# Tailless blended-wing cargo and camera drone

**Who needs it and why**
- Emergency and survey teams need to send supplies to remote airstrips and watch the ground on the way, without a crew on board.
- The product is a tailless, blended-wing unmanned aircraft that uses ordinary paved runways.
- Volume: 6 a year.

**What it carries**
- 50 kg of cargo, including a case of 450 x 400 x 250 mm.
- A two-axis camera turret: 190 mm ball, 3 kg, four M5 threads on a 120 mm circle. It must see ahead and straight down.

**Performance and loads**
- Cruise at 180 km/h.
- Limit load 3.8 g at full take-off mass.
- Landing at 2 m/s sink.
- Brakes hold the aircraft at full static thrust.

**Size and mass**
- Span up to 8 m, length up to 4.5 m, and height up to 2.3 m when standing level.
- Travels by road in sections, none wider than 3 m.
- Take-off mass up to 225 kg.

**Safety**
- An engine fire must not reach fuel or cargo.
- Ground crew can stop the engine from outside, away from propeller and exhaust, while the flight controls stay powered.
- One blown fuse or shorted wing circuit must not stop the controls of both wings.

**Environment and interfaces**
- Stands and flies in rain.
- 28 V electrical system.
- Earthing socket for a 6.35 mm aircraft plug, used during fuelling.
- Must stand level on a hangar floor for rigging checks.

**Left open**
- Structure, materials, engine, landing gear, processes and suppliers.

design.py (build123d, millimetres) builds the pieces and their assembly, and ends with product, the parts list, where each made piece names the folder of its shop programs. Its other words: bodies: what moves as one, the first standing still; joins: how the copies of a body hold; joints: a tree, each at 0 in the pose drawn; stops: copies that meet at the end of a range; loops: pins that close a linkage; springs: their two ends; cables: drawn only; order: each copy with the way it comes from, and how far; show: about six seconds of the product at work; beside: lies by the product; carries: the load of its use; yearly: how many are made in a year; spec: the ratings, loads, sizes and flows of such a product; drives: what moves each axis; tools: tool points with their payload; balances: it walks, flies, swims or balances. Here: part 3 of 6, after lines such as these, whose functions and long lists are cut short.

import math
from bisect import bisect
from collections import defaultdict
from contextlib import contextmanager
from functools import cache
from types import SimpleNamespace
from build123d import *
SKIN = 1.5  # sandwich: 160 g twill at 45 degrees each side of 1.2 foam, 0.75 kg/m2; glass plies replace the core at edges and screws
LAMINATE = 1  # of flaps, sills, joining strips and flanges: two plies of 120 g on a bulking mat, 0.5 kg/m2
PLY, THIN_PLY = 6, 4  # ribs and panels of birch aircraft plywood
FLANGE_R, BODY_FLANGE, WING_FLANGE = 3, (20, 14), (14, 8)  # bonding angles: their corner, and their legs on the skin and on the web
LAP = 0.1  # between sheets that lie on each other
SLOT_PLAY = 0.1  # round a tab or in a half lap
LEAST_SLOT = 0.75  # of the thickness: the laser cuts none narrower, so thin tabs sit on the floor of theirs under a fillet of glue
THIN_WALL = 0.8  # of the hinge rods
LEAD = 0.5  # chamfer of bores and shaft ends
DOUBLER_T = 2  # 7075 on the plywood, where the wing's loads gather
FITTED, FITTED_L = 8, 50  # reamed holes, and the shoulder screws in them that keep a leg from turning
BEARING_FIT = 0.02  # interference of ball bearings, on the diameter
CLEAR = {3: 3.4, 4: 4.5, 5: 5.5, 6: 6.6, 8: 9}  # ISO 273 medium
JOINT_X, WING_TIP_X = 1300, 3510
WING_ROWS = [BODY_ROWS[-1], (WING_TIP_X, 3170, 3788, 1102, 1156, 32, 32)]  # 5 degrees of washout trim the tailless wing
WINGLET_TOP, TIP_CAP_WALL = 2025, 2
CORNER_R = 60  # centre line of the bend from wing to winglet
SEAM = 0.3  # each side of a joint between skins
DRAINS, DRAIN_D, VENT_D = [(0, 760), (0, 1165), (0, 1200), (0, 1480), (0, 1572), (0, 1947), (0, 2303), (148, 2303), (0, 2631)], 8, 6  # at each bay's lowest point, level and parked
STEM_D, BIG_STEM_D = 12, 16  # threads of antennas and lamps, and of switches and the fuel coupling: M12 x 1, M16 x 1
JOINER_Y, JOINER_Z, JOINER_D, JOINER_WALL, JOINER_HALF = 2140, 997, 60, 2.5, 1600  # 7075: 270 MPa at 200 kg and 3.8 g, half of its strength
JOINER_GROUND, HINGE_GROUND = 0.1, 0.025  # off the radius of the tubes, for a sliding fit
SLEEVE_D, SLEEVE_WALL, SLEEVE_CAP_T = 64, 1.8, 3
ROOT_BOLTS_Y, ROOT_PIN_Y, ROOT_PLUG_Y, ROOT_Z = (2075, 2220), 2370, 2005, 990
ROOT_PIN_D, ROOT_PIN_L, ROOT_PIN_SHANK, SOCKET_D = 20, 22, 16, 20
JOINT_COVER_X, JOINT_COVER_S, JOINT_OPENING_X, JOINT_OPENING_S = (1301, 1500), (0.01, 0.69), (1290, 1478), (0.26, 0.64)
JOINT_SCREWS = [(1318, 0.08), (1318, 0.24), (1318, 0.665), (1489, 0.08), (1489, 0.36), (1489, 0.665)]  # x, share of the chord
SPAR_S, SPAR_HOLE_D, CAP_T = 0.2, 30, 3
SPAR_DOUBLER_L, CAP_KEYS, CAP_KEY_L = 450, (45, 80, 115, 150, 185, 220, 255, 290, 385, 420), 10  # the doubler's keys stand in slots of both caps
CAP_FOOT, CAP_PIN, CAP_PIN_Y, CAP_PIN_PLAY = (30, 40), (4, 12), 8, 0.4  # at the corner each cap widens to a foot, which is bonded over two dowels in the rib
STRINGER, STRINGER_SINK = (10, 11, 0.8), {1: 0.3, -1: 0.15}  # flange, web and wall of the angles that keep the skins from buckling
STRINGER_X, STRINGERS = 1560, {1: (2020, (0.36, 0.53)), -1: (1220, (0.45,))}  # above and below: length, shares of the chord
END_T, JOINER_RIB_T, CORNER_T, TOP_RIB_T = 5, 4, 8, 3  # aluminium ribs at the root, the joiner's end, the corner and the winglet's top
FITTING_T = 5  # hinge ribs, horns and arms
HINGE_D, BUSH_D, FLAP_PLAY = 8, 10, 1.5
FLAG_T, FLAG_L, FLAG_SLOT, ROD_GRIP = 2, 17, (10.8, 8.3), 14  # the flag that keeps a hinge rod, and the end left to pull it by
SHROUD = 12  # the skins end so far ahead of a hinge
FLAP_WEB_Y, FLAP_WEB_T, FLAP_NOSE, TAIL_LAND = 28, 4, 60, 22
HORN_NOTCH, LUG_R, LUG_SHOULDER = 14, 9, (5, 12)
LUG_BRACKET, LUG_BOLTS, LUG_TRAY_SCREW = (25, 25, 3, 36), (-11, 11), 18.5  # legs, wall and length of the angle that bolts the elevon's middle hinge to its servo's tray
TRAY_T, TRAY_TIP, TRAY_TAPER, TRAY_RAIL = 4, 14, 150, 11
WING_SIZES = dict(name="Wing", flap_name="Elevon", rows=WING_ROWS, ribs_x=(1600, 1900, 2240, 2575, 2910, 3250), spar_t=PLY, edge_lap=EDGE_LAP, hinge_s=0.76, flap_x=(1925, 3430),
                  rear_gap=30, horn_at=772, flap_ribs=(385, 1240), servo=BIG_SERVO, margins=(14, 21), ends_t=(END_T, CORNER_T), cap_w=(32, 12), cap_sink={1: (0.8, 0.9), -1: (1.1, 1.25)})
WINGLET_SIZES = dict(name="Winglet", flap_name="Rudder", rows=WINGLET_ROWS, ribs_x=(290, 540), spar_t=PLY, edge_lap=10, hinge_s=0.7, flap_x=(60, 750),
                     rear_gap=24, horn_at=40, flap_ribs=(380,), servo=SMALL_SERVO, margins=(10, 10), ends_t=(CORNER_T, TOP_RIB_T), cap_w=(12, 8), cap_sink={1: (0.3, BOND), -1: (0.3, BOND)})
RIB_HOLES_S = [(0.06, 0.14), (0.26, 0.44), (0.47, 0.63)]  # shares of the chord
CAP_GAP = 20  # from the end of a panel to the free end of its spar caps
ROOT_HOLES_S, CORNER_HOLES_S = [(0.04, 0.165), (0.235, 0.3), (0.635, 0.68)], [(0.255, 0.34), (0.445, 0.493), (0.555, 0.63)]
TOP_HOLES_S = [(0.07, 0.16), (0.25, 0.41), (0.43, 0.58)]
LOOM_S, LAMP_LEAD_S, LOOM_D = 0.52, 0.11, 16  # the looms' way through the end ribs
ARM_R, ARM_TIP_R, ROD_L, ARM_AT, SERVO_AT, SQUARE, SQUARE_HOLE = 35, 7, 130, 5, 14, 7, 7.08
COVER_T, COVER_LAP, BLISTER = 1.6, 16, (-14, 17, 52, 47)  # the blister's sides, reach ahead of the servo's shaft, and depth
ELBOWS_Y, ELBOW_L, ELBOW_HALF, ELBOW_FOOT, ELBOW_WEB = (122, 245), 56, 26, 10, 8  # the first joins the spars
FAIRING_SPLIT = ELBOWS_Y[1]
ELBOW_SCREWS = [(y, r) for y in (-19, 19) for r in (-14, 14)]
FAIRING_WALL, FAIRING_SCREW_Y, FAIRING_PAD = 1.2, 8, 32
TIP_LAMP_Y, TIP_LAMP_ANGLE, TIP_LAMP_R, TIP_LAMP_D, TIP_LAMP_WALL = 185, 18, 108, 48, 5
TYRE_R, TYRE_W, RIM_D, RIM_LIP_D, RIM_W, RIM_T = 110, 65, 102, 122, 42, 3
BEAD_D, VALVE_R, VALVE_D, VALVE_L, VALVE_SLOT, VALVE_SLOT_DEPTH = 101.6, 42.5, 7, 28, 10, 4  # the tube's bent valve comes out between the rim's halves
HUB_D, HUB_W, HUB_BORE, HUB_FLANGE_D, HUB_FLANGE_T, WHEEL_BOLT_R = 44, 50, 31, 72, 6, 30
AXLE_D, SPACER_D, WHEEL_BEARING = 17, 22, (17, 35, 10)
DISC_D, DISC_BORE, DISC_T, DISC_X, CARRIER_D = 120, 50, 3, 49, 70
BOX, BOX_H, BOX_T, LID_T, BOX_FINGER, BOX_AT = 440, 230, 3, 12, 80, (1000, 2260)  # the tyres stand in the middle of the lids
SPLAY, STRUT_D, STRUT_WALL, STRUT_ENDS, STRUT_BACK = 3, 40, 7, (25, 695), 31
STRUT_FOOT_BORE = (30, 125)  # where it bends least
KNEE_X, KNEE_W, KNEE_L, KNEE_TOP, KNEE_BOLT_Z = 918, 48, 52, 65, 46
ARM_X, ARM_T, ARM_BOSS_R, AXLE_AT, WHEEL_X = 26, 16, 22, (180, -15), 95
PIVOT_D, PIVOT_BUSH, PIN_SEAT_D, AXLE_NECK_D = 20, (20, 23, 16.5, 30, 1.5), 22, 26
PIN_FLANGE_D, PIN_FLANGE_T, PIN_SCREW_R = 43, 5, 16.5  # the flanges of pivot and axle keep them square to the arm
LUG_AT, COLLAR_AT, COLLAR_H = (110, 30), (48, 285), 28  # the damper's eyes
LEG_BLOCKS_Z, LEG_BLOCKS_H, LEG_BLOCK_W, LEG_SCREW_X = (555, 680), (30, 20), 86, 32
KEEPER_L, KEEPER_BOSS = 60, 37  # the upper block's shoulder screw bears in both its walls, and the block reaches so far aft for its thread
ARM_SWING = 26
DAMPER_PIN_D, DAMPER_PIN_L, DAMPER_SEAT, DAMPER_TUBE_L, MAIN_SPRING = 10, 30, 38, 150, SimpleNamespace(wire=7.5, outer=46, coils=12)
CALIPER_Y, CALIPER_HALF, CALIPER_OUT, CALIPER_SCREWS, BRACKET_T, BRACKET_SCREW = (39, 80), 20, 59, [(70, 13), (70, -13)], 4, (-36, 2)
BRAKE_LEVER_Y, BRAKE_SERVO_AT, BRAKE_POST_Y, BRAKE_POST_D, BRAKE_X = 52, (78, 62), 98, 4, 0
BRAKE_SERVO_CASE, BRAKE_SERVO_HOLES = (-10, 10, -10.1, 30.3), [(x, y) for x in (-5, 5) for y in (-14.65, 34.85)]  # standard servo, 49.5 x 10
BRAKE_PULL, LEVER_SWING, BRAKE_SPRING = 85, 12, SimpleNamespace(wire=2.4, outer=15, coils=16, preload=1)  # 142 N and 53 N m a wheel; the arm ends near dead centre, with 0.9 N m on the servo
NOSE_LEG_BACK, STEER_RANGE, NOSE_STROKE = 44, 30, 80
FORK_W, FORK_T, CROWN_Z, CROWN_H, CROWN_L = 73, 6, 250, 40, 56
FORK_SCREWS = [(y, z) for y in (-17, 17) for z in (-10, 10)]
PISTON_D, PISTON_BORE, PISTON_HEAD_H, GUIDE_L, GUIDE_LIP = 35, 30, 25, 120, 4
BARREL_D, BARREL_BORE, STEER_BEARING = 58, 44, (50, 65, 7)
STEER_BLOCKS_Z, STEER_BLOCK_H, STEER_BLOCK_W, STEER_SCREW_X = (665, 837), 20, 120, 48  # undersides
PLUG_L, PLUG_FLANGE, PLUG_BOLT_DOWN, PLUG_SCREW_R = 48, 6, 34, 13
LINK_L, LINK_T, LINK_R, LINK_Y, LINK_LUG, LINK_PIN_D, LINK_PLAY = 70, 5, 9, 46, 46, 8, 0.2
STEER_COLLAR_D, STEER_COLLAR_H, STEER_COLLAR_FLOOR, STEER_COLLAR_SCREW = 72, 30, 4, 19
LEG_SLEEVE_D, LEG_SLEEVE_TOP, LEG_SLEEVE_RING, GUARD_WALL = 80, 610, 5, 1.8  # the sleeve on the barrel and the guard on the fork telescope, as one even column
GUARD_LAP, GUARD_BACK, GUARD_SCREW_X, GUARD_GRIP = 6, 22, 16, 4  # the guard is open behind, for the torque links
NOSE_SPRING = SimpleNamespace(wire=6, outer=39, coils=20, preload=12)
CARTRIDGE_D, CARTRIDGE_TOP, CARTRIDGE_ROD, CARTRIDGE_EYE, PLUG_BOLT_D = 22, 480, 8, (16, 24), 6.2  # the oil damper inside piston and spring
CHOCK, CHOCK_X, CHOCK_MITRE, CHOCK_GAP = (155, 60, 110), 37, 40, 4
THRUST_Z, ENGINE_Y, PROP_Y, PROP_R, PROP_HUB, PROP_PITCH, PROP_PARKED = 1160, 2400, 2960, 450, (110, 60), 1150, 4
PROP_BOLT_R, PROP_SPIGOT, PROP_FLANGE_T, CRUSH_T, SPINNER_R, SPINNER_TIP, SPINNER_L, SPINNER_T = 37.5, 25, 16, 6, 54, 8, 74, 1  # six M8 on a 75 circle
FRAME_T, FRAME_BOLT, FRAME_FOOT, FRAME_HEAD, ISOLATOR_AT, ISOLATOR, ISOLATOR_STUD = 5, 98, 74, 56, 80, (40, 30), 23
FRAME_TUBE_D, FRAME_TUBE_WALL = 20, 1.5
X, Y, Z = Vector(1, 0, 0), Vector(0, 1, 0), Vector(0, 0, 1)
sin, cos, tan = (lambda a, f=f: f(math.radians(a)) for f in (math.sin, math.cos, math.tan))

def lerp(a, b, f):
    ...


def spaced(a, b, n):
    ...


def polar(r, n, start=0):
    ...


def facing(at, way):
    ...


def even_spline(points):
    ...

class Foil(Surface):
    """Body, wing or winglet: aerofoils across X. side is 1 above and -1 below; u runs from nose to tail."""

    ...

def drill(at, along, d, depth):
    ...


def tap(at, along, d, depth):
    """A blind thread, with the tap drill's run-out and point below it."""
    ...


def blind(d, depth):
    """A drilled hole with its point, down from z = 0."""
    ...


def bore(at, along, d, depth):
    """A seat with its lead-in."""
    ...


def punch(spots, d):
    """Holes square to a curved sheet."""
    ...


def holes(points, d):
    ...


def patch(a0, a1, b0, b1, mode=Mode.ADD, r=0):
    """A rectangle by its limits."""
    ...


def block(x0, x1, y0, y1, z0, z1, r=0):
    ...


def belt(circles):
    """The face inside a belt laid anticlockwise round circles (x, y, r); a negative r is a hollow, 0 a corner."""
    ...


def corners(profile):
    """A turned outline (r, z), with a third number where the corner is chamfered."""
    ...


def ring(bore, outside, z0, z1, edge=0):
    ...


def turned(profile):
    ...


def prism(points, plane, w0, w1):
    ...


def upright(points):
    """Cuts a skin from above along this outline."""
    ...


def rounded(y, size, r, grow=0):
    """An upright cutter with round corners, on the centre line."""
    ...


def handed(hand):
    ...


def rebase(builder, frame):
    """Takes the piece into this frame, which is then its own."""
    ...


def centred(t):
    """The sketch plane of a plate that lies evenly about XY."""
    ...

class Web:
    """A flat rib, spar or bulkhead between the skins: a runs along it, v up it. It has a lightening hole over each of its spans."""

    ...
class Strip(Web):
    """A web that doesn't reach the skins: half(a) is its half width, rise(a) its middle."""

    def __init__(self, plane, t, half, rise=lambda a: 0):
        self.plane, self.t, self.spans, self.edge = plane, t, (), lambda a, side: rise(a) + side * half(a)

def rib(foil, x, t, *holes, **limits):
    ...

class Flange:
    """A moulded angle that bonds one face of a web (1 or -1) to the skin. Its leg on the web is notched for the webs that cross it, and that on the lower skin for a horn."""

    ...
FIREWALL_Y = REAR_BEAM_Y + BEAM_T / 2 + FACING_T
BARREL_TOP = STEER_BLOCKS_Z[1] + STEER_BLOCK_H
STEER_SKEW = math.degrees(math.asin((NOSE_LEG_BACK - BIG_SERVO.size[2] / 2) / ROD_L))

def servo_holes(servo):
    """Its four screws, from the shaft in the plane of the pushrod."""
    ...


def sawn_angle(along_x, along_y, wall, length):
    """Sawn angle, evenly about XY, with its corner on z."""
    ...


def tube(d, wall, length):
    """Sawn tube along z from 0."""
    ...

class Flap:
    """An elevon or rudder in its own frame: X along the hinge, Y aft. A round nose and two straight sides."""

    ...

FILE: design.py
class Panel:
    """A wing or a winglet: two skins on two spars and their ribs. X runs to its tip, and its servo lies toward -Z."""

    def __init__(self, **sizes):
        vars(self).update(sizes)
        self.foil = foil = Foil(self.rows)
        self.root, self.tip, self.is_wing = self.rows[0][0], self.rows[1][0], self.rows is WING_ROWS
        line = lambda s: foil.chord(self.tip, s) - foil.chord(self.root, s)
        start, end = (foil.chord(x, self.hinge_s) for x in self.flap_x)
        across_flap = foil.chord(sum(self.flap_x) / 2, 1) - foil.chord(sum(self.flap_x) / 2, 0)
        self.hinge, self.flap_l = Plane(start, x_dir=end - start, z_dir=(end - start).cross(across_flap)), (end - start).length
        self.outward = 1 if self.is_wing else -1  # toward the corner
        self.linkage = self.in_hinge(self.horn_at, 0, 0)
        self.flap = Flap(self)

        self.cap_l = line(SPAR_S).length
        self.caps = {side: self.cap(side) for side in (1, -1)}
        level = Vector(line(SPAR_S).X, line(SPAR_S).Y)
        self.spar = Web(foil, Plane(foil.chord(self.root, SPAR_S), x_dir=level, z_dir=level.cross(Z)), self.spar_t, limit=self.under_cap)
        self.stack = Web(foil, self.spar.plane.offset(-DOUBLER_T / 2), self.spar_t + DOUBLER_T, limit=self.under_cap) if self.is_wing else self.spar
        self.doubler = Web(foil, self.spar.plane.offset(-(self.spar_t + DOUBLER_T) / 2), DOUBLER_T, limit=self.under_cap, stack=self.stack)
        self.spar.stack = self.stack
        self.rear = Web(foil, self.in_hinge(0, -self.rear_gap - PLY / 2, 0, X, -Y), PLY)
        self.ribs = [self.rib(x, JOINER_RIB_T if x == JOINER_HALF else PLY) for x in self.ribs_x]
        shares = (ROOT_HOLES_S, CORNER_HOLES_S) if self.is_wing else ([RIB_HOLES_S[0], *CORNER_HOLES_S], TOP_HOLES_S)
        places = (self.root + self.ends_t[0] / 2, self.tip - self.ends_t[1] / 2)
        self.root_rib, self.tip_rib = (rib(foil, x, t, self.spans(x, s), 14 if s is ROOT_HOLES_S else 6 if s is TOP_HOLES_S else 9) for x, t, s in zip(places, self.ends_t, shares))
        self.corner_rib = self.tip_rib if self.is_wing else self.root_rib
        self.stringers = [(side, self.stringer(side, s, length)) for side, (length, shares) in STRINGERS.items() for s in shares if self.is_wing]
        outside = FLAP_PLAY + FITTING_T / 2
        self.hinge_ribs = [Web(foil, self.in_hinge(x, 0, 0, Y, X), FITTING_T) for x in (-outside, self.flap_l + outside)]
        self.lug = Strip(self.in_hinge(self.horn_at + ARM_AT - outside, 0, 0, Y, X), FITTING_T, lambda a: LUG_R)
        length, width, height = self.servo.size
        self.tray_neck = -ROD_L - length / 2
        self.lug_corner = Vector(ARM_AT - FLAP_PLAY, -self.rear_gap - PLY - 1 - LUG_BRACKET[3] / 2, height / 2)  # of the bracket, in the linkage's frame
        self.tray = Strip(self.in_hinge(self.horn_at + SERVO_AT + width / 2, 0, (height + TRAY_T) / 2, Y, Z), TRAY_T, lambda a: lerp(width / 2, TRAY_TIP, max(self.tray_neck - a, 0) / TRAY_TAPER))

        self.skin_x, self.strip_x = (self.root + SEAM, self.tip - SEAM * self.is_wing), (self.root + self.ends_t[0] + 1, self.tip - self.ends_t[1] - 1)
        horn_way = Strip(self.in_hinge(self.horn_at, 0, 0, Y, X), -2 * BLISTER[0], None)
        self.flange = Flange(foil, self.rear, -1, WING_FLANGE, spaced(self.rear.meets(self.root_rib) + 20, self.rear.meets(self.tip_rib) - 20, 8), self.hinge_ribs, [horn_way])

        # The hinge rod comes in from the corner, where its flag lies on the end rib
        self.flag = foil.chord((self.tip if self.is_wing else self.root) + self.outward * FLAG_T / 2, self.hinge_s)
        self.pin_end = self.flap_l * (not self.is_wing) - self.outward * (FLAP_PLAY + FITTING_T + 3)
        self.pin_l = round(abs(self.hinge.to_local_coords(self.flag).X - self.pin_end) + ROD_GRIP)

    def in_hinge(self, x, y, z, x_dir=X, z_dir=Z):
        return Plane(self.hinge.location * Plane((x, y, z), x_dir=x_dir, z_dir=z_dir).location)

    def ruling(self, s, side, depths, middle):
        """A plane under the skin: x runs along this share of the chord from the root, z is the skin's normal at the middle. And the length to the tip."""
        ends = [Vector(self.foil.point(x, math.sqrt(s), side, SKIN + depth)) for x, depth in zip((self.root, self.tip), depths)]
        normal, way = Vector(self.foil.normal(middle, math.sqrt(s), side)) * side, ends[1] - ends[0]
        return Plane(ends[0], x_dir=way, z_dir=normal - way * (normal.dot(way) / way.dot(way))), way.length

    def cap(self, side):
        plane, length = self.ruling(SPAR_S, side, [sink + CAP_T / 2 for sink in self.cap_sink[side]], (self.root + self.tip) / 2)
        return Strip(plane.shift_origin(plane.origin + plane.x_dir * ((length - self.cap_l) * self.is_wing)), CAP_T, lambda a: lerp(*self.cap_w, a / self.cap_l) / 2)

    def stringer(self, side, s, length):
        """The angle's frame: its corner runs along z, its flange along x, and its web points inward along y."""
        plane, whole = self.ruling(s, side, [STRINGER_SINK[side]] * 2, STRINGER_X + 0.42 * length)
        along = whole * (STRINGER_X - self.root) / (self.tip - self.root) + length / 2
        return Plane(plane.from_local_coords((along, side * STRINGER[0] / 2, 0)), x_dir=plane.y_dir * -side, z_dir=plane.x_dir)

    def cap_pins(self):
        """On a cap, over the middle of the corner's rib."""
        return [(sum(cap.meets(self.corner_rib, v) for cap in self.caps.values()) / 2, v) for v in (-CAP_PIN_Y, CAP_PIN_Y)]

    def pin_spots(self):
        """The dowels' outer ends, in the rib's own plane."""
        spots = [(cap.at(a, v), Vector(0, cap.plane.z_dir.Y, cap.plane.z_dir.Z).normalized() * side) for side, cap in self.caps.items() for a, v in self.cap_pins()]
        return [facing((self.corner_rib.plane.origin.X, at.Y, at.Z), way).offset(CAP_T / 2 - 3 * LAP) for at, way in spots]

    def key(self, along, side):
        """Where on the doubler the key stands that lies so far along a cap."""
        return self.doubler.plane.to_local_coords(self.caps[side].at(along, 0)).X

    def key_top(self, a, side):
        return self.doubler.edge(a, side) + side * (CAP_T - 2 * LAP)

    def under_cap(self, x, y, side):
        p, n = self.caps[side].at(0, 0, -side * (CAP_T / 2 + LAP)), self.caps[side].plane.z_dir
        return p.Z - (n.X * (x - p.X) + n.Y * (y - p.Y)) / n.Z

    def spans(self, x, shares):
        return [[self.foil.chord(x, s).Y for s in span] for span in shares]

    def rib(self, x, t):
        spans = self.spans(x, RIB_HOLES_S)
        if x == JOINER_HALF:
            spans = [spans[0], spans[2], (JOINER_Y + SLEEVE_D, spans[1][1])]
        return rib(self.foil, x, t, spans, lambda a: self.margins[a > self.foil.chord(x, SPAR_S).Y])

    def loom(self, x):
        return self.foil.chord(x, LOOM_S)

    def loom_holes(self):
        """In the rib at the corner: for the rudder's loom, and in the wing for the lamp's lead."""
        x = self.tip if self.is_wing else self.root
        return [self.loom(x), self.foil.chord(x, LAMP_LEAD_S)][:1 + self.is_wing]

    def chord_outline(self, web, a0=None, a1=None):
        x = web.plane.origin.X
        nose, tail = self.foil.row(x + web.t / 2)[0], self.foil.row(x - web.t / 2)[1]
        web.outline(a0 or nose + 3, a1 or tail - TAIL_LAND)

    # Skins and covers

    def cut_out(self):
        return [(-FLAP_PLAY, -SHROUD), (self.flap_l + FLAP_PLAY, -SHROUD), (self.flap_l + FLAP_PLAY, 400), (-FLAP_PLAY, 400)]

    def bay(self, grow=0):
        """The servo's opening, in the linkage's frame."""
        length, width, _ = self.servo.size
        return BLISTER[0] - grow, SERVO_AT + width + 4 + grow, -ROD_L - length / 2 - 4 - grow, -ROD_L + length / 2 + 4 + grow

    def bay_outline(self):
        x0, x1, y0, y1 = self.bay()
        return [(x0, y0), (x1, y0), (x1, y1), (-x0, y1), (-x0, 0), (x0, 0)]

    def cover_spots(self):
        x0, x1, y0, y1 = self.bay(COVER_LAP / 2)
        return [self.foil.spot(p.X, p.Y, -1) for p in (self.linkage.from_local_coords((x, y, -ARM_R)) for x in (x0, x1) for y in (y0, y1))]

    def make_skin(self, side, hand):
        with BuildPart() as skin:
            add(self.foil.shell(self.skin_x, side=side))
            add(prism(self.cut_out(), self.hinge, -80, 80), mode=Mode.SUBTRACT)
            if side < 0:
                add(prism(self.bay_outline(), self.linkage, -80, 0), mode=Mode.SUBTRACT)
                punch(self.cover_spots(), CLEAR[3])
            elif self.is_wing:
                add(upright(joint_opening()), mode=Mode.SUBTRACT)
                punch(joint_spots(), CLEAR[3])
            rebase(skin, self.foil.swept(self.skin_x))
            handed(hand)
        return skin.part

    def make_servo_cover(self, hand):
        x0, x1, y0, y1 = self.bay(COVER_LAP)
        left, right, reach, depth = BLISTER
        xs = [self.linkage.from_local_coords(p).X for p in ((x0 - 30, 0, 0), (x1 + 30, y0, 0))]
        layer = lambda outer, inner: self.linkage.location.inverse() * self.foil.shell(xs, outer, inner, side=-1, span=lambda x: (0.4, 0.95))
        blister = lambda t: block(left - t, right + t, -ROD_L - reach - t, 50, -depth - t, 30, 6 + t) & block(-99, 99, -400, -SHROUD - 2 - t, -99, -13 - t)
        with BuildPart() as cover:
            add(layer(-LAP - COVER_T, 4))
            add(Pos((x0 + x1) / 2, 0, -80) * rounded((y0 + y1) / 2, (x1 - x0, y1 - y0), 8), mode=Mode.INTERSECT)
            add(blister(COVER_T))
            add(blister(0), mode=Mode.SUBTRACT)
            add(layer(-LAP, 30), mode=Mode.SUBTRACT)
            punch([Plane(self.linkage.location.inverse() * spot.location) for spot in self.cover_spots()], CLEAR[3])
            handed(hand)
        return cover.part

    # Structure

    def make_spar(self):
        web = self.spar
        with BuildPart() as spar:
            with BuildSketch(centred(web.t)):
                web.outline(web.through(self.root_rib)[1], web.through(self.tip_rib)[0], 1)
                web.tab(self.root_rib, -1)
                web.tab(self.tip_rib, 1)
                for one in self.ribs:
                    web.half_lap(one, 1)
                web.mortise(self.tray)
                if self.is_wing:
                    holes([(a, web.middle(a)) for a in [web.meets(self.tip_rib) - 60]], LOOM_D)
                    bays = [(web.meets(inner), web.meets(outer)) for inner, outer in zip(self.ribs[2:], self.ribs[3:])]
                    tray = web.plane.to_local_coords(self.tray.at(self.tray.meets(web), 0)).X
                    holes([(a, web.middle(a)) for bay in bays for a in spaced(*bay, 6)[1:-1] if abs(a - tray) > 1.5 * SPAR_HOLE_D], SPAR_HOLE_D)
            extrude(amount=web.t)
        return spar.part

    def make_spar_doubler(self):
        """Takes the joiner's shear from the first rib to the root, and its keys take the caps' force."""
        web = self.doubler
        with BuildPart() as doubler:
            with BuildSketch(centred(DOUBLER_T)):
                web.outline(web.through(self.root_rib)[1], SPAR_DOUBLER_L, 1)
                web.tab(self.root_rib, -1)
                web.half_lap(self.ribs[0], 1)
                for a, side in [(self.key(along, side), side) for along in CAP_KEYS for side in self.caps]:
                    patch(a - CAP_KEY_L / 2, a + CAP_KEY_L / 2, web.edge(a, side) - side * CAP_T, self.key_top(a, side))
            extrude(amount=DOUBLER_T)
        return doubler.part

    def make_spar_cap(self):
        """The same piece lies above and below."""
        strip, way, (width, length) = self.caps[1], self.outward, CAP_FOOT
        rim = lambda v: way * (min(way * cap.meets(self.corner_rib, v, w * CAP_T / 2, way) for cap in self.caps.values() for w in (1, -1)) - SEAM)
        free, neck = CAP_GAP if self.is_wing else self.cap_l - CAP_GAP, rim(0) - way * 2 * length
        half = lambda s: [(free, strip.edge(free, s)), (neck, strip.edge(neck, s)), (neck + way * length, s * width / 2), (rim(s * width / 2), s * width / 2)]
        with BuildPart() as cap:
            with BuildSketch(centred(CAP_T)):
                Polygon(*(half(-way) + half(way)[::-1]), align=None)
                holes(self.cap_pins(), CAP_PIN[0] + CAP_PIN_PLAY)
                for along in CAP_KEYS if self.is_wing else ():
                    corners = [one.plane.to_local_coords(self.doubler.at(a, v, w * DOUBLER_T / 2)) for side, one in self.caps.items() for key in [self.key(along, side)]
                               for a in (key - CAP_KEY_L / 2, key + CAP_KEY_L / 2) for v in (self.doubler.edge(a, side), self.key_top(key, side)) for w in (1, -1)]
                    patch(min(p.X for p in corners), max(p.X for p in corners), min(p.Y for p in corners) - SLOT_PLAY, max(p.Y for p in corners) + SLOT_PLAY, Mode.SUBTRACT)
            extrude(amount=CAP_T)
        return cap.part

    def cap_seats(self, web, half):
        """Notches in a rib for both caps, whose half width is half(a)."""
        for side, cap in self.caps.items():
            w, reach = -side * (CAP_T / 2 + LAP), half(cap.meets(web)) + 2 * SLOT_PLAY
            seat = [[cap.at(cap.meets(web, v, w, f), v, w) for f in (1, -1)] for v in (-reach, reach)]
            ends = [(pick(p.Y for p in pair), side * min(side * p.Z for p in pair)) for pick, pair in zip((min, max), seat)]
            add(Face(Wire.make_polygon([*ends, *[(y, z + side * 20) for y, z in ends[::-1]]][::side])), mode=Mode.SUBTRACT)

    def make_rear_spar(self):
        web = self.rear
        with BuildPart() as spar:
            with BuildSketch(centred(PLY)):
                web.outline(web.through(self.root_rib)[1], web.through(self.tip_rib)[0], 8)
                web.tab(self.root_rib, -1)
                web.tab(self.tip_rib, 1)
                for guest in (*self.ribs, *self.hinge_ribs, self.tray):
                    web.mortise(guest)
                if self.is_wing:
                    web.window(self.lug, -LUG_R, LUG_R)
                    holes([(a, web.middle(a)) for a in (-150, self.flap_l + 25)], VENT_D)  # vent the closed tails beside the elevon
            extrude(amount=PLY)
        return spar.part

    def make_rib(self, k):
        web = self.ribs[k - 1]
        behind_nose = self.foil.behind_strip(web.plane.origin.X + web.t / 2, self.edge_lap)
        with BuildPart() as one:
            with BuildSketch(centred(web.t)):
                self.chord_outline(web, behind_nose, web.through(self.rear)[0])
                web.tab(self.rear, 1)
                web.half_lap(self.stack if k == 1 else self.spar, -1)
                self.cap_seats(web, lambda a: self.caps[1].edge(a, 1))
                flange, depth, wall = STRINGER
                for side, plane in self.stringers:
                    if abs(web.plane.origin.X - plane.origin.X) < plane.z_dir.X * STRINGERS[side][0] / 2:
                        web.notch(plane, (0, flange), (0, wall), side)
                        web.notch(plane, (0, wall), (0, depth), side, LEAST_SLOT * web.t)
                if web.plane.origin.X == JOINER_HALF:
                    holes([(JOINER_Y, JOINER_Z)], SLEEVE_D + 0.2)
            extrude(amount=web.t)
        return one.part

    def make_end_rib(self, end):
        """At the root (-1) or the tip (1)."""
        web = self.tip_rib if end > 0 else self.root_rib
        with BuildPart() as one:
            with BuildSketch(centred(web.t)):
                self.chord_outline(web)
                web.mortise(self.stack if end < 0 else self.spar)
                web.mortise(self.rear)
                if end == self.outward:
                    web.window(Strip(self.hinge, HINGE_D + 1, None), -HINGE_D / 2 - 0.5, HINGE_D / 2 + 0.5)
                    holes([(self.flag.Y + FLAG_L, self.flag.Z)], 4)  # M4
                    feet = [(elbow + y, r) for elbow in ELBOWS_Y for y, r in ELBOW_SCREWS]
                    holes([tuple(CORNER.from_local_coords((0, y, r - CORNER_R)))[1:] for y, r in feet] if self.is_wing else feet, 6)  # M6
                    self.cap_seats(web, lambda a: CAP_FOOT[0] / 2)
                    holes([(p.Y, p.Z) for p in self.loom_holes()], LOOM_D + 2 * LAP)
                elif self.is_wing:
                    holes([(JOINER_Y, JOINER_Z)], SLEEVE_D + 0.2)
                    holes([(y, ROOT_Z) for y in ROOT_BOLTS_Y], CLEAR[8])
                    holes([(ROOT_PIN_Y, ROOT_Z)], ROOT_PIN_SHANK)
                    holes([(ROOT_PLUG_Y, ROOT_Z)], SOCKET_D + 12)
            extrude(amount=web.t)
            for spot in self.pin_spots() if end == self.outward else ():
                add(web.plane.location.inverse() * spot.location * blind(CAP_PIN[0], CAP_PIN[1] + 1), mode=Mode.SUBTRACT)
        return one.part

    def make_hinge_rib(self, k):
        web = self.hinge_ribs[k - 1]
        with BuildPart() as one:
            with BuildSketch(centred(FITTING_T)):
                web.outline(-self.rear_gap, self.flap.size(self.flap_l * (k - 1))[1] - 2 * TAIL_LAND, 8)
                web.tab(self.rear, -1)
                if self.is_wing:
                    self.flange.relieve(web)
                holes([(0, 0)], HINGE_D + 0.1)
            extrude(amount=FITTING_T)
        return one.part

    def make_hinge_lug(self):
        """Its shoulders stand on the rear spar, and its tang goes through to the bracket."""
        (length, half), middle = LUG_SHOULDER, self.lug_corner.Y
        with BuildPart() as lug:
            with BuildSketch(centred(FITTING_T)):
                Circle(LUG_R)
                patch(middle - LUG_BRACKET[3] / 2, 0, -LUG_R, LUG_R)
                patch(-self.rear_gap, length - self.rear_gap, -half, half)
                holes([(0, 0)], HINGE_D + 0.1)
                holes([(middle + y, 0) for y in LUG_BOLTS], CLEAR[4])
            extrude(amount=FITTING_T)
        return lug.part

    def make_lug_bracket(self):
        with BuildPart() as bracket:
            sawn_angle(*LUG_BRACKET)
            for z in LUG_BOLTS:
                drill((LUG_TRAY_SCREW, 0, z), Y, CLEAR[4], LUG_BRACKET[2])
                drill((0, self.lug_corner.Z, z), X, CLEAR[4], LUG_BRACKET[2])
        return bracket.part

    def bracket_screws(self):
        return [(self.lug_corner.X + LUG_TRAY_SCREW, self.lug_corner.Y + y) for y in LUG_BOLTS if self.is_wing]

    def make_servo_tray(self):
        web = self.tray
        with BuildPart() as tray:
            with BuildSketch(centred(TRAY_T)):
                web.outline(web.through(self.spar)[1], self.tray_neck, 1)
                web.outline(self.tray_neck, web.through(self.rear)[0], 1)
                with Locations((-ROD_L, 0)):
                    RectangleRounded(*[size - 22 for size in self.servo.holes], 8, mode=Mode.SUBTRACT)
                ends = (web.through(self.spar)[1] + 2 * TRAY_RAIL, self.tray_neck - 2 * TRAY_RAIL)
                add(belt([(a, 0, web.edge(a, 1) - TRAY_RAIL) for a in ends]), mode=Mode.SUBTRACT)
                web.tab(self.spar, -1)
                web.tab(self.rear, 1)
                screws = [(x, y - ROD_L) for x, y in servo_holes(self.servo)] + self.bracket_screws()
                holes([(y, SERVO_AT + self.servo.size[1] / 2 - x) for x, y in screws], 4)  # M4
            extrude(amount=TRAY_T)
        return tray.part

    def make_hinge_rod(self):
        return tube(HINGE_D - 2 * HINGE_GROUND, THIN_WALL - HINGE_GROUND, self.pin_l)


WING, WINGLET = Panel(**WING_SIZES), Panel(**WINGLET_SIZES)
TIP_NOSE, TIP_TAIL = (WING.foil.chord(WING_TIP_X, s) for s in (0, 1))
CORNER = Plane(TIP_NOSE, x_dir=X, z_dir=X.cross(TIP_TAIL - TIP_NOSE)).offset(CORNER_R)  # its y is the bend's axis, from the leading edge
UPRIGHT = Plane((-WING_TIP_X - CORNER_R, CORNER.origin.Y, CORNER.origin.Z), x_dir=CORNER.z_dir, z_dir=-X)  # of the right winglet


def make_stringer(side):
    with BuildPart() as stringer:
        sawn_angle(*STRINGER, STRINGERS[side][0])
    return stringer.part


def foil_outline(foil, x, depth, span=(0, 1)):
    top, under = (even_spline([foil.point(x, u, side, depth) for u in spaced(*span, 20)]) for side in (1, -1))
    return Wire([top, Edge.make_line(top @ 1, under @ 1), under, Edge.make_line(under @ 0, top @ 0)])


def make_winglet_cap():
    """Closes the winglet with a level top."""
    foot, top = WINGLET.tip + LAP, Plane(UPRIGHT.location.inverse() * Pos(Z=WINGLET_TOP))
    with BuildPart() as cap:
        for depth, span, start, mode in ((0, (0, 1), foot, Mode.ADD), (TIP_CAP_WALL, (0.12, 0.86), foot - 1, Mode.SUBTRACT)):
            add(Solid.make_loft([foil_outline(WINGLET.foil, x, depth, span) for x in (start, foot + 45)], ruled=True).split(top.offset(-depth), Keep.BOTTOM), mode=mode)
    return cap.part


def make_hinge_flag():
    with BuildPart() as flag:
        with BuildSketch(centred(FLAG_T)):
            add(belt([(0, 0, HINGE_D + 1), (FLAG_L, 0, 6)]))
            SlotOverall(*FLAG_SLOT, mode=Mode.SUBTRACT)
            holes([(FLAG_L, 0)], CLEAR[4])
        extrude(amount=FLAG_T)
    return flag.part


def joint_opening():
    (x0, x1), (s0, s1) = JOINT_OPENING_X, JOINT_OPENING_S
    return [tuple(WING.foil.chord(x, s))[:2] for x, s in ((x0, s0), (x1, s0), (x1, s1), (x0, s1))]


def joint_spots():
    return [WING.foil.spot(x, WING.foil.chord(x, s).Y, 1) for x, s in JOINT_SCREWS]


def make_joint_cover(hand):
    with BuildPart() as cover:
        add(WING.foil.shell(JOINT_COVER_X, -LAP - LAMINATE, -LAP, side=1, span=lambda x: [math.sqrt(s) for s in JOINT_COVER_S]))
        punch(joint_spots(), CLEAR[3])
        handed(hand)
    return cover.part


# ---------------------------------------------------------------- The corner: about Y through the bend's axis, from straight down to outboard


def on_bend(angle, r, y):
    return Vector(r * sin(angle), y, -r * cos(angle))


def fairing_screws(way):
    """On the outside of the bend, over each foot of the rear elbow."""
    return [facing(at, out) for y in [FAIRING_SPLIT + way * FAIRING_SCREW_Y] for r in [CORNER_R + FAIRING_PAD] for at, out in (((ELBOW_FOOT / 2, y, -r), -Z), ((r, y, -ELBOW_FOOT / 2), X))]


TIP_LAMP = facing(on_bend(TIP_LAMP_ANGLE, TIP_LAMP_R, TIP_LAMP_Y), on_bend(TIP_LAMP_ANGLE, 1, 0))


def make_elbow():
    """Built lying down: x outboard, y up, z along the chord."""
    inner, outer = CORNER_R - ELBOW_HALF, CORNER_R + ELBOW_HALF
    with BuildPart() as elbow:
        with BuildSketch(centred(ELBOW_L)):
            Circle(outer)
            Circle(inner, mode=Mode.SUBTRACT)
            patch(0, outer, -outer, 0, Mode.INTERSECT)
            holes(polar(CORNER_R, 1, -45), LOOM_D)
        extrude(amount=ELBOW_L)
        for side in (1, -1):
            add(block(ELBOW_FOOT, outer, -outer, -ELBOW_FOOT, *sorted((side * ELBOW_WEB / 2, side * ELBOW_L))), mode=Mode.SUBTRACT)
            tap((ELBOW_FOOT / 2, -outer, side * FAIRING_SCREW_Y), Y, 4, 8)
            tap((outer, -ELBOW_FOOT / 2, side * FAIRING_SCREW_Y), -X, 4, 8)
        for z, r in ELBOW_SCREWS:
            drill((0, -CORNER_R + r, z), X, CLEAR[6], ELBOW_FOOT)
            drill((CORNER_R + r, 0, z), -Y, CLEAR[6], ELBOW_FOOT)
    return elbow.part


def bend_body(depth):
    """The tip's section, less a depth, turned through the bend."""
    return Solid.revolve(Pos(Z=-CORNER_R) * Face(foil_outline(WINGLET.foil, 0, depth, (0.09, 0.93) if depth else (0, 1))), -90, Axis.Y)


def fairing(way, *bosses):
    """The front (-1) or rear (1) shell of the corner, which slides over the elbows."""
    add(bend_body(0))
    for boss in bosses:
        add(boss)
    add(bend_body(FAIRING_WALL), mode=Mode.SUBTRACT)
    add([Solid.make_cylinder(5.5, FAIRING_PAD - ELBOW_HALF - LAP, spot.offset(ELBOW_HALF + LAP - FAIRING_PAD)) for spot in fairing_screws(way)])
    add(block(LAP, 200, *sorted((FAIRING_SPLIT + way * LAP, FAIRING_SPLIT + way * 500)), -200, -LAP), mode=Mode.INTERSECT)
    punch([spot.offset(-2) for spot in fairing_screws(way)], CLEAR[4])


def make_front_fairing(hand):
    with BuildPart() as front:
        fairing(-1, Solid.make_cylinder(TIP_LAMP_D / 2, 22, TIP_LAMP.offset(-22)))
        add(Solid.make_cylinder(TIP_LAMP_D / 2 - 4, 22, TIP_LAMP.offset(-TIP_LAMP_WALL - 22)), mode=Mode.SUBTRACT)
        punch([TIP_LAMP.offset(-3)], STEM_D + 0.4)
        handed(hand)
    return front.part


def make_rear_fairing():
    with BuildPart() as rear:
        fairing(1)
    return rear.part


# ---------------------------------------------------------------- Linkages


def make_servo_arm():
    with BuildPart() as arm:
        with BuildSketch(centred(FITTING_T)):
            add(belt([(0, 0, 10), (0, -ARM_R, ARM_TIP_R)]))
            Rectangle(SQUARE_HOLE, SQUARE_HOLE, mode=Mode.SUBTRACT)
            holes([(0, -ARM_R)], 5)  # M5
        extrude(amount=FITTING_T)
    return arm.part


def make_steering_arm():
    with BuildPart() as arm:
        with BuildSketch(centred(FITTING_T)):
            add(belt([(0, 0, PLUG_SCREW_R + 7), (0, -ARM_R, ARM_TIP_R)]))
            holes(polar(PLUG_SCREW_R, 3, 90), CLEAR[5])
            holes([(0, -ARM_R)], 5)  # M5
        extrude(amount=FITTING_T)
    return arm.part


# ---------------------------------------------------------------- Wheels, about z

WHEEL_GRIP = HUB_FLANGE_T / 2 + RIM_T
CARRIER_L = WHEEL_X - WHEEL_GRIP - DISC_X - DISC_T
WHEEL_BOLTS = polar(WHEEL_BOLT_R, 6)


def through_holes(points, d):
    with Locations(*points):
        Cylinder(d / 2, 400, mode=Mode.SUBTRACT)


def make_wheel_hub():
    seat, end, floor = (WHEEL_BEARING[1] - BEARING_FIT) / 2, HUB_W / 2, HUB_W / 2 - WHEEL_BEARING[2]
    half = [(HUB_FLANGE_D / 2, HUB_FLANGE_T / 2), (HUB_D / 2 - 0.03, HUB_FLANGE_T / 2), (HUB_D / 2 - 0.03, end, LEAD), (seat, end, LEAD), (seat, floor), (HUB_BORE / 2, floor)]
    with BuildPart() as hub:
        turned(half + [(r, -z, *edge) for r, z, *edge in half[::-1]])
        through_holes(WHEEL_BOLTS, CLEAR[5])
    return hub.part


def make_rim_half():
    inner, seat, lip, side = HUB_FLANGE_T / 2, RIM_D / 2, RIM_LIP_D / 2, RIM_W / 2
    with BuildPart() as rim:
        turned([(HUB_D / 2, inner, LEAD), (HUB_FLANGE_D / 2 + 0.5, inner), (HUB_FLANGE_D / 2 + 0.5, LAP), (seat, LAP, 1), (seat, side), (lip, side, 1), (lip, side + RIM_T, 1),
                (seat - 3, side + RIM_T, 1), (seat - 3, WHEEL_GRIP), (HUB_D / 2, WHEEL_GRIP)])
        through_holes(WHEEL_BOLTS, CLEAR[5])
        through_holes([(0, VALVE_R)], VALVE_SLOT)
        add(block(-VALVE_SLOT / 2, VALVE_SLOT / 2, VALVE_R, lip, 0, VALVE_SLOT_DEPTH), mode=Mode.SUBTRACT)
    return rim.part


def sleeve(bore_d, outside, length):
    with BuildPart() as piece:
        turned(ring(bore_d, outside, 0, length, 0.3))
    return piece.part


def make_bearing_spacer():
    return sleeve(AXLE_D + 0.2, SPACER_D, HUB_W - 2 * WHEEL_BEARING[2])


def make_disc_carrier():
    with BuildPart() as carrier:
        turned([(HUB_D / 2, -DISC_T), (DISC_BORE / 2 - 0.1, -DISC_T, LEAD), (DISC_BORE / 2 - 0.1, 0), (CARRIER_D / 2, 0, LEAD), (CARRIER_D / 2, CARRIER_L, LEAD), (HUB_D / 2, CARRIER_L, LEAD)])
        through_holes(WHEEL_BOLTS, CLEAR[5])
    return carrier.part


def make_brake_disc():
    with BuildPart() as disc:
        with BuildSketch(centred(DISC_T)):
            Circle(DISC_D / 2)
            holes([(0, 0)], DISC_BORE)
            holes(WHEEL_BOLTS, CLEAR[5])
            holes(polar(DISC_D / 2 - 8, 12) + polar(DISC_D / 2 - 16, 12, 15), 6)
        extrude(amount=DISC_T)
    return disc.part


# ---------------------------------------------------------------- Main legs

ARM_MID = ARM_X + ARM_T / 2
DAMPER_L = math.dist(LUG_AT, COLLAR_AT)
DAMPER_STROKE = DAMPER_L - math.dist((LUG_AT[0] * cos(ARM_SWING) - LUG_AT[1] * sin(ARM_SWING), LUG_AT[0] * sin(ARM_SWING) + LUG_AT[1] * cos(ARM_SWING)), COLLAR_AT)


def make_main_strut():
    """No hole weakens it at the lower block, where it bends most, and the collar's lies on its neutral axis."""
    (foot, top), (wide, deep), inner, outer = STRUT_ENDS, STRUT_FOOT_BORE, STRUT_D / 2 - STRUT_WALL, STRUT_D / 2 - 0.02
    with BuildPart() as strut:
        turned([(wide / 2, 0), (outer, 0, LEAD), (outer, top - foot, LEAD), (inner, top - foot), (inner, deep), (wide / 2, deep - 4)])
        for z, way in ((KNEE_BOLT_Z, Y), (COLLAR_AT[1], X), (LEG_BLOCKS_Z[1], Y)):
            drill(Z * (z - foot) - way * STRUT_D, way, FITTED, 2 * STRUT_D)
    return strut.part


def make_leg_block(bolted):
    front, ear, height = KEEPER_BOSS if bolted else STRUT_BACK, LEG_BLOCK_W / 2 - 4, LEG_BLOCKS_H[bolted]
    with BuildPart() as leg_block:
        with BuildSketch(centred(height)):
            add(belt([(-8, 18 - front, 18), (8, 18 - front, 18), (ear, 4, 4), (ear, STRUT_BACK - 4, 4), (-ear, STRUT_BACK - 4, 4), (-ear, 4, 4)]))
        extrude(amount=height)
        bore((0, 0, -height / 2), Z, STRUT_D, height)
        if bolted:
            add(facing((0, STRUT_BACK, 0), Y) * blind(FITTED, KEEPER_L + LEAD), mode=Mode.SUBTRACT)
            drill((0, 0, 0), -Y, 6, front)  # M6
        for x in (-LEG_SCREW_X, LEG_SCREW_X):
            tap((x, STRUT_BACK, 0), -Y, 8, 20)
    return leg_block.part


def make_knee():
    with BuildPart() as knee:
        with BuildSketch(Plane.YZ):
            add(belt([(0, 0, KNEE_L / 2), (KNEE_L / 2 - 3, KNEE_TOP - 3, 3), (3 - KNEE_L / 2, KNEE_TOP - 3, 3)]))
        extrude(amount=KNEE_W / 2, both=True)
        for way in (X, -X):
            bore(way * (KNEE_W / 2), -way, PIVOT_BUSH[1], KNEE_W / 2)
        bore((0, 0, KNEE_TOP), -Z, STRUT_D, KNEE_TOP - STRUT_ENDS[0])
        drill((0, -KNEE_L / 2, KNEE_BOLT_Z), Y, FITTED, KNEE_L)
    return knee.part


def make_damper_collar():
    inset, tip = KNEE_L / 2 - 16, COLLAR_AT[0] + 8
    with BuildPart() as collar:
        with BuildSketch(centred(COLLAR_H)):
            add(belt([(-inset, -inset, 16), (inset, -inset, 16), (KNEE_L / 2 + 7, 9, -7), (ARM_X + ARM_T - 6, 22, 6), (ARM_X + ARM_T - 2, tip, 2), (ARM_X + 2, tip, 2), (ARM_X - 7, KNEE_L / 2 + 7, -7), (-inset, inset, 16)]))
        extrude(amount=COLLAR_H)
        bore((0, 0, COLLAR_H / 2), -Z, STRUT_D, COLLAR_H)
        drill((-KNEE_L / 2, 0, 0), X, FITTED, KNEE_L)
        drill((ARM_X, COLLAR_AT[0], 0), X, DAMPER_PIN_D + 0.1, ARM_T)
    return collar.part


PIN_SCREWS = polar(PIN_SCREW_R, 4, 45)


def make_trailing_arm():
    """Lying on its side: x aft, y up."""
    with BuildPart() as arm:
        with BuildSketch(centred(ARM_T)):
            add(belt([(0, 0, ARM_BOSS_R), (*AXLE_AT, ARM_BOSS_R), (*LUG_AT, 13)]))
            add(belt([(36, 0, 9), (108, -10, 10), (90, 13, 10)]), mode=Mode.SUBTRACT)
            holes([LUG_AT], DAMPER_PIN_D + 0.1)
            holes(PIN_SCREWS, 5)  # M5
            holes([(AXLE_AT[0] + BRACKET_SCREW[0], AXLE_AT[1] + BRACKET_SCREW[1])], 6)  # M6
        extrude(amount=ARM_T)
        for at in ((0, 0), AXLE_AT):
            for side in (1, -1):
                bore((*at, side * ARM_T / 2), Z * -side, PIN_SEAT_D, ARM_T / 2)
    return arm.part


PIN_SEAT = PIN_SEAT_D / 2 + 0.015
PIVOT_END = KNEE_W / 2 + PIVOT_BUSH[4] + LAP


def make_pivot_pin():
    """Along z as it lies along the leg's X."""
    shaft, head = PIVOT_D / 2 - 0.02, ARM_X + ARM_T
    with BuildPart() as pin:
        turned([(0, -PIVOT_END), (shaft, -PIVOT_END, LEAD), (shaft, PIVOT_END), (PIN_SEAT, PIVOT_END, 0.3), (PIN_SEAT, head), (PIN_FLANGE_D / 2, head), (PIN_FLANGE_D / 2, head + PIN_FLANGE_T, LEAD), (0, head + PIN_FLANGE_T)])
        for at in PIN_SCREWS:
            drill((*at, head), Z, CLEAR[5], PIN_FLANGE_T)
        tap((0, 0, -PIVOT_END), Z, 8, 18)
    return pin.part


AXLE_END = WHEEL_X + HUB_W / 2


def make_main_axle():
    shaft, collar, hub = AXLE_D / 2, ARM_X + ARM_T, WHEEL_X - HUB_W / 2
    with BuildPart() as axle:
        turned([(0, ARM_X + LAP), (PIN_SEAT, ARM_X + LAP, LEAD), (PIN_SEAT, collar), (PIN_FLANGE_D / 2 - 1, collar), (PIN_FLANGE_D / 2 - 1, collar + PIN_FLANGE_T, LEAD),
                (AXLE_NECK_D / 2, collar + PIN_FLANGE_T), (AXLE_NECK_D / 2, hub - 4, 1), (SPACER_D / 2, hub - 4), (SPACER_D / 2, hub),
                (shaft, hub), (shaft, AXLE_END - 0.3, LEAD), (0, AXLE_END - 0.3)])
        tap((0, 0, ARM_X + LAP), Z, 8, 18)
        tap((0, 0, AXLE_END - 0.3), -Z, 8, 18)
    return axle.part

def make_brake_bracket():
    """From the axle: x aft, y up."""
    x, y = BRAKE_SERVO_AT
    with BuildPart() as bracket:
        with BuildSketch(centred(BRACKET_T)):
            add(belt([(*BRACKET_SCREW, 10), (0, -4, 12), (74, -14, 8), (x + 11, y - 17, 5), (x + 11, y + 37, 5), (x - 11, y + 37, 5), (16, 56, -32)]))
            with Locations(BRAKE_SERVO_AT):
                patch(*[v + math.copysign(0.3, v) for v in BRAKE_SERVO_CASE], Mode.SUBTRACT)
                holes(BRAKE_SERVO_HOLES, 4)  # M4
            patch(BRAKE_LEVER_Y - 6, 120, -6, 6, Mode.SUBTRACT, r=5)
            holes([(28, 4)], 20)
            holes([(0, 0)], CLEAR[8])
            holes([BRACKET_SCREW, *CALIPER_SCREWS], CLEAR[6])
        extrude(amount=BRACKET_T)
    return bracket.part


BRAKE_SPRING_L = BRAKE_SERVO_AT[1] - BRAKE_POST_D


def make_brake_spring():
    return tube(BRAKE_SPRING.outer, BRAKE_SPRING.wire, BRAKE_SPRING_L)


# ---------------------------------------------------------------- Nose leg, at its heights above the floor

STEER_COLLAR_Z = CROWN_Z + CROWN_H / 2 + NOSE_STROKE
GUIDE_Z = STEER_COLLAR_Z + STEER_COLLAR_FLOOR
PISTON_TOP = GUIDE_Z + GUIDE_L + PISTON_HEAD_H
NOSE_SPRING_L = BARREL_TOP - PLUG_L - PISTON_TOP
CROWN_LUG = LINK_LUG - 2 * (LINK_T + LINK_PLAY)
LINK_PINS_Z = (STEER_COLLAR_Z + STEER_COLLAR_H / 2, CROWN_Z)
LINK_KNEE = (LINK_Y + math.sqrt(LINK_L**2 - ((LINK_PINS_Z[0] - CROWN_Z) / 2) ** 2), sum(LINK_PINS_Z) / 2)
LINK_FOLD = math.degrees(math.asin((LINK_PINS_Z[0] - CROWN_Z) / (2 * LINK_L)) - math.asin((LINK_PINS_Z[0] - CROWN_Z - NOSE_STROKE) / (2 * LINK_L)))
LINK_GRIPS = {"long": LINK_LUG + 2 * (LINK_T + LINK_PLAY), "short": LINK_LUG}
CLIP_T, CLIP_GROOVE_D = 0.9, 7  # DIN 6799 7


def make_steering_block():
    ear = STEER_BLOCK_W / 2 - 4
    with BuildPart() as steering_block:
        with BuildSketch():
            add(belt([(0, 0, STEER_BEARING[1] / 2 + 7), (ear, 14, 4), (ear, NOSE_LEG_BACK - 4, 4), (-ear, NOSE_LEG_BACK - 4, 4), (-ear, 14, 4)]))
            holes([(0, 0)], STEER_BEARING[1] - 4)
        extrude(amount=STEER_BLOCK_H)
        bore((0, 0, 0), Z, STEER_BEARING[1] - BEARING_FIT, STEER_BEARING[2])
        for x in (-STEER_SCREW_X, STEER_SCREW_X):
            tap((x, NOSE_LEG_BACK, STEER_BLOCK_H / 2), -Y, 8, 20)
    return steering_block.part


def make_nose_barrel():
    foot, shoulder, seat = GUIDE_Z + GUIDE_LIP, STEER_BLOCKS_Z[0], (STEER_BEARING[0] - BEARING_FIT) / 2
    fit, body = BARREL_D / 2 - 0.03, BARREL_D / 2 + 0.5
    with BuildPart() as barrel:
        turned([(BARREL_BORE / 2, foot, LEAD), (fit, foot, LEAD), (fit, foot + STEER_COLLAR_H), (body, foot + STEER_COLLAR_H), (body, shoulder, 2), (seat, shoulder), (seat, BARREL_TOP - 0.3, LEAD), (BARREL_BORE / 2, BARREL_TOP - 0.3, LEAD)])
        drill((-BARREL_D, 0, STEER_COLLAR_Z + STEER_COLLAR_SCREW), X, 5, 2 * BARREL_D)  # M5
        drill((-BARREL_D, 0, BARREL_TOP - PLUG_BOLT_DOWN), X, PLUG_BOLT_D, 2 * BARREL_D)
    return barrel.part


PLUG_SCREWS = polar(PLUG_SCREW_R, 3, 90 + STEER_SKEW)


def make_top_plug():
    fit = BARREL_BORE / 2 - 0.1
    with BuildPart() as plug:
        turned([(0, -PLUG_L), (fit, -PLUG_L, 1), (fit, 0), (STEER_BEARING[0] / 2 + 2.5, 0), (STEER_BEARING[0] / 2 + 2.5, PLUG_FLANGE, LEAD), (0, PLUG_FLANGE)])
        add(facing((0, 0, -PLUG_L), -Z) * blind(CARTRIDGE_EYE[0], CARTRIDGE_EYE[1] + 1), mode=Mode.SUBTRACT)
        drill((-BARREL_D, 0, -PLUG_BOLT_DOWN), X, PLUG_BOLT_D, 2 * BARREL_D)
        for at in PLUG_SCREWS:
            tap((*at, PLUG_FLANGE), -Z, 5, 13)
    return plug.part


def make_guide_sleeve():
    inside, fit = PISTON_D / 2 + 0.075, BARREL_BORE / 2 - 0.1
    with BuildPart() as guide:
        turned([(inside, 0, LEAD), (BARREL_D / 2 - 0.5, 0), (BARREL_D / 2 - 0.5, GUIDE_LIP), (fit, GUIDE_LIP), (fit, GUIDE_L, 1), (inside, GUIDE_L, LEAD)])
    return guide.part


def make_nose_piston():
    foot, neck, shaft, head = CROWN_Z - CROWN_H / 2, GUIDE_Z + GUIDE_L, PISTON_D / 2 - 0.025, BARREL_BORE / 2 - 0.2
    with BuildPart() as piston:
        turned([(PISTON_BORE / 2, foot), (shaft, foot, 1), (shaft, neck), (head, neck, LEAD), (head, PISTON_TOP, 1), (PISTON_BORE / 2, PISTON_TOP)])
        drill((-PISTON_D, 0, CROWN_Z), X, 8, 2 * PISTON_D)  # dowel 8, reamed
    return piston.part


def make_nose_spring():
    return tube(NOSE_SPRING.outer, NOSE_SPRING.wire, NOSE_SPRING_L)


def link_lug(half, y):
    """The circles of an outline that runs from a body out round the lug for the torque links."""
    side = [(half + 6.5, y, -6.5), (half - 2, LINK_Y + LINK_R, 2)]
    return side + [(-x, y, r) for x, y, r in side[::-1]]


def make_steering_collar():
    with BuildPart() as collar:
        with BuildSketch():
            add(belt([(0, 0, STEER_COLLAR_D / 2), *link_lug(LINK_LUG / 2, 31)]))
            holes([(0, 0)], PISTON_D + 5)
        extrude(amount=STEER_COLLAR_H)
        bore((0, 0, STEER_COLLAR_H), -Z, BARREL_D, STEER_COLLAR_H - STEER_COLLAR_FLOOR)
        drill((-STEER_COLLAR_D, 0, STEER_COLLAR_SCREW), X, CLEAR[5], 2 * STEER_COLLAR_D)
        drill((-LINK_LUG / 2, LINK_Y, STEER_COLLAR_H / 2), X, LINK_PIN_D, LINK_LUG)
    return collar.part


def make_fork_crown():
    x, y = FORK_W / 2 - 3, CROWN_L / 2 - 3
    with BuildPart() as crown:
        with BuildSketch(centred(CROWN_H)):
            add(belt([(-x, -y, 3), (x, -y, 3), (x, y, 3), *link_lug(CROWN_LUG / 2, CROWN_L / 2 + 6.5), (-x, y, 3)]))
        extrude(amount=CROWN_H)
        bore((0, 0, CROWN_H / 2), -Z, PISTON_D, CROWN_H)
        drill((-FORK_W / 2, 0, 0), X, 8, FORK_W)  # dowel 8, reamed
        drill((-CROWN_LUG / 2, LINK_Y, 0), X, LINK_PIN_D, CROWN_LUG)
        for side in (1, -1):
            for y, z in FORK_SCREWS:
                tap((side * FORK_W / 2, y, z), X * -side, 6, 12)
            tap((side * GUARD_SCREW_X, -CROWN_L / 2, 0), Y, 4, 7)
    return crown.part


def make_leg_sleeve():
    """Stands on the collar; its two rings are bonded to the barrel."""
    foot, outside, seat = STEER_COLLAR_Z + STEER_COLLAR_H, LEG_SLEEVE_D / 2, BARREL_D / 2 + 0.5 + 2 * LAP
    low, high, inside = foot + 3 * LEG_SLEEVE_RING, LEG_SLEEVE_TOP - LEG_SLEEVE_RING, outside - GUARD_WALL
    with BuildPart() as leg_sleeve:
        turned([(seat, foot, LEAD), (outside, foot, 1), (outside, LEG_SLEEVE_TOP, 1), (seat, LEG_SLEEVE_TOP, LEAD), (seat, high), (inside, high),
                (inside, foot + GUARD_WALL), (seat + GUARD_WALL, foot + GUARD_WALL), (seat + GUARD_WALL, low), (seat, low)])
    return leg_sleeve.part


def make_piston_guard():
    """As wide as the fork. It keeps grit off the piston, and slides up over the sleeve."""
    foot, crown_top, top = CROWN_Z - CROWN_H / 2, CROWN_Z + CROWN_H / 2, STEER_COLLAR_Z + STEER_COLLAR_H + GUARD_LAP
    outside, front = FORK_W / 2 + FORK_T, -CROWN_L / 2
    with BuildPart() as guard:
        turned([(0, foot), (outside, foot, 2), (outside, top), (outside - GUARD_WALL, top, LEAD), (outside - GUARD_WALL, crown_top - 10), (0, crown_top - 10)])
        add([block(-outside - 1, outside + 1, front, outside + 1, foot, crown_top + 2 * LAP), block(-outside, outside, GUARD_BACK, outside + 1, foot, top)], mode=Mode.SUBTRACT)
        for x in (-GUARD_SCREW_X, GUARD_SCREW_X):
            drill((x, front, CROWN_Z), -Y, CLEAR[4], GUARD_GRIP)
            drill((x, front - GUARD_GRIP, CROWN_Z), -Y, 8, outside)
    return guard.part


def make_fork_plate():
    y, top = CROWN_L / 2 - 6, CROWN_Z + CROWN_H / 2 - 6
    with BuildPart() as plate:
        with BuildSketch(centred(FORK_T)):
            add(belt([(0, TYRE_R, 17), (y, top - CROWN_H + 6, 6), (y, top, 6), (-y, top, 6), (-y, top - CROWN_H + 6, 6)]))
            add(belt([(0, TYRE_R + 32, 7), (0, CROWN_Z - CROWN_H - 4, 12)]), mode=Mode.SUBTRACT)
            holes([(y, CROWN_Z + z) for y, z in FORK_SCREWS], CLEAR[6])
            holes([(0, TYRE_R)], 8.4)
        extrude(amount=FORK_T)
    return plate.part


def make_nose_axle():
    end = FORK_W / 2 - 0.05
    with BuildPart() as axle:
        turned([(0, -end), (AXLE_D / 2, -end, LEAD), (AXLE_D / 2, end, LEAD), (0, end)])
        for side in (1, -1):
            tap((0, 0, side * end), Z * -side, 8, 18)
    return axle.part


def make_axle_spacer():
    return sleeve(AXLE_D + 0.2, SPACER_D, (FORK_W - HUB_W) / 2)


def make_torque_link():
    with BuildPart() as link:
        with BuildSketch(centred(LINK_T)):
            add(belt([(0, 0, LINK_R), (LINK_L, 0, LINK_R)]))
            holes([(0, 0), (LINK_L, 0)], LINK_PIN_D)
        extrude(amount=LINK_T)
    return link.part


def make_link_pin(size):
    shaft, groove = LINK_PIN_D / 2 - 0.025, LINK_GRIPS[size] + LAP
    with BuildPart() as pin:
        turned([(0, -2), (6, -2, LEAD), (6, 0), (shaft, 0), (shaft, groove), (CLIP_GROOVE_D / 2, groove), (CLIP_GROOVE_D / 2, groove + CLIP_T + LAP), (shaft, groove + CLIP_T + LAP), (shaft, groove + 3, LEAD), (0, groove + 3)])
    return pin.part


def make_link_spacer():
    return sleeve(LINK_PIN_D + 0.2, 12, CROWN_LUG + LINK_PLAY)


# ---------------------------------------------------------------- What it stands on


def make_box_side():
    """Four go round, each with its finger in the next one's notch and a tenon in the lid."""
    half, top = BOX / 2, BOX_H - LID_T
    with BuildPart() as side:
        with BuildSketch(centred(BOX_T)):
            patch(-half, half - BOX_T, 0, top)
            patch(0, half, (top - BOX_FINGER) / 2, (top + BOX_FINGER) / 2)
            patch(-half, BOX_T - half, (top - BOX_FINGER) / 2 - LAP, (top + BOX_FINGER) / 2 + LAP, Mode.SUBTRACT)
            patch(-BOX_FINGER, BOX_FINGER, 0, BOX_H)
        extrude(amount=BOX_T)
    return side.part


def make_box_lid():
    with BuildPart() as lid:
        with BuildSketch(centred(LID_T)):
            Rectangle(BOX, BOX)
            with PolarLocations(BOX / 2, 4):
                Rectangle(2 * BOX_T, 2 * (BOX_FINGER + LAP), mode=Mode.SUBTRACT)
        extrude(amount=LID_T)
    return lid.part


def make_chock():
    width, length, height = CHOCK
    lean = tan(CHOCK_MITRE) * height / 2
    with BuildPart() as chock:
        with BuildSketch(Plane.YZ):
            Polygon((-length, -height / 2), (lean, -height / 2), (-lean, height / 2), (-length, height / 2), align=None)
        extrude(amount=width / 2, both=True)
    return chock.part


# ---------------------------------------------------------------- Engine frame and propeller fittings

FRAME_GAP = ENGINE_Y - ISOLATOR[1] - FIREWALL_Y - 2 * FRAME_T
FRAME_LEAN = math.degrees(math.atan((FRAME_FOOT - FRAME_HEAD) * math.sqrt(2) / FRAME_GAP))
FRAME_TUBE_L = FRAME_GAP / cos(FRAME_LEAN)
CORNERS = [(1, 1), (-1, 1), (-1, -1), (1, -1)]
PROP_BOLTS = polar(PROP_BOLT_R, 6)


def frame_ring(reach, waist, ear):
    """Four ears with hollow sides between them."""
    add(belt([circle for k, (a, b) in enumerate(CORNERS) for circle in ((a * reach, b * reach, ear), (*polar(waist + 60, 4, 90)[k], -60))]))
    holes([(a * reach, b * reach) for a, b in CORNERS], CLEAR[8])


def make_firewall_ring():
    with BuildPart() as firewall_ring:
        with BuildSketch(centred(FRAME_T)):
            frame_ring(FRAME_BOLT, FRAME_FOOT + 8, 14)
            RectangleRounded(2 * FRAME_FOOT - 16, 2 * FRAME_FOOT - 16, 36, mode=Mode.SUBTRACT)
        extrude(amount=FRAME_T)
    return firewall_ring.part


def make_engine_ring():
    with BuildPart() as engine_ring:
        with BuildSketch(centred(FRAME_T)):
            frame_ring(ISOLATOR_AT, FRAME_HEAD + 16, ISOLATOR[0] / 2 - 2)
            holes([(0, 0)], 2 * FRAME_HEAD - 2)
        extrude(amount=FRAME_T)
    return engine_ring.part


def make_frame_tube():
    with BuildPart() as frame_tube:
        add(Pos(Z=-10) * tube(FRAME_TUBE_D, FRAME_TUBE_WALL, FRAME_TUBE_L + 20))
        for z, keep in ((0, Keep.TOP), (FRAME_TUBE_L, Keep.BOTTOM)):
            split(bisect_by=facing((0, 0, z), (sin(FRAME_LEAN), 0, cos(FRAME_LEAN))), keep=keep)
    return frame_tube.part
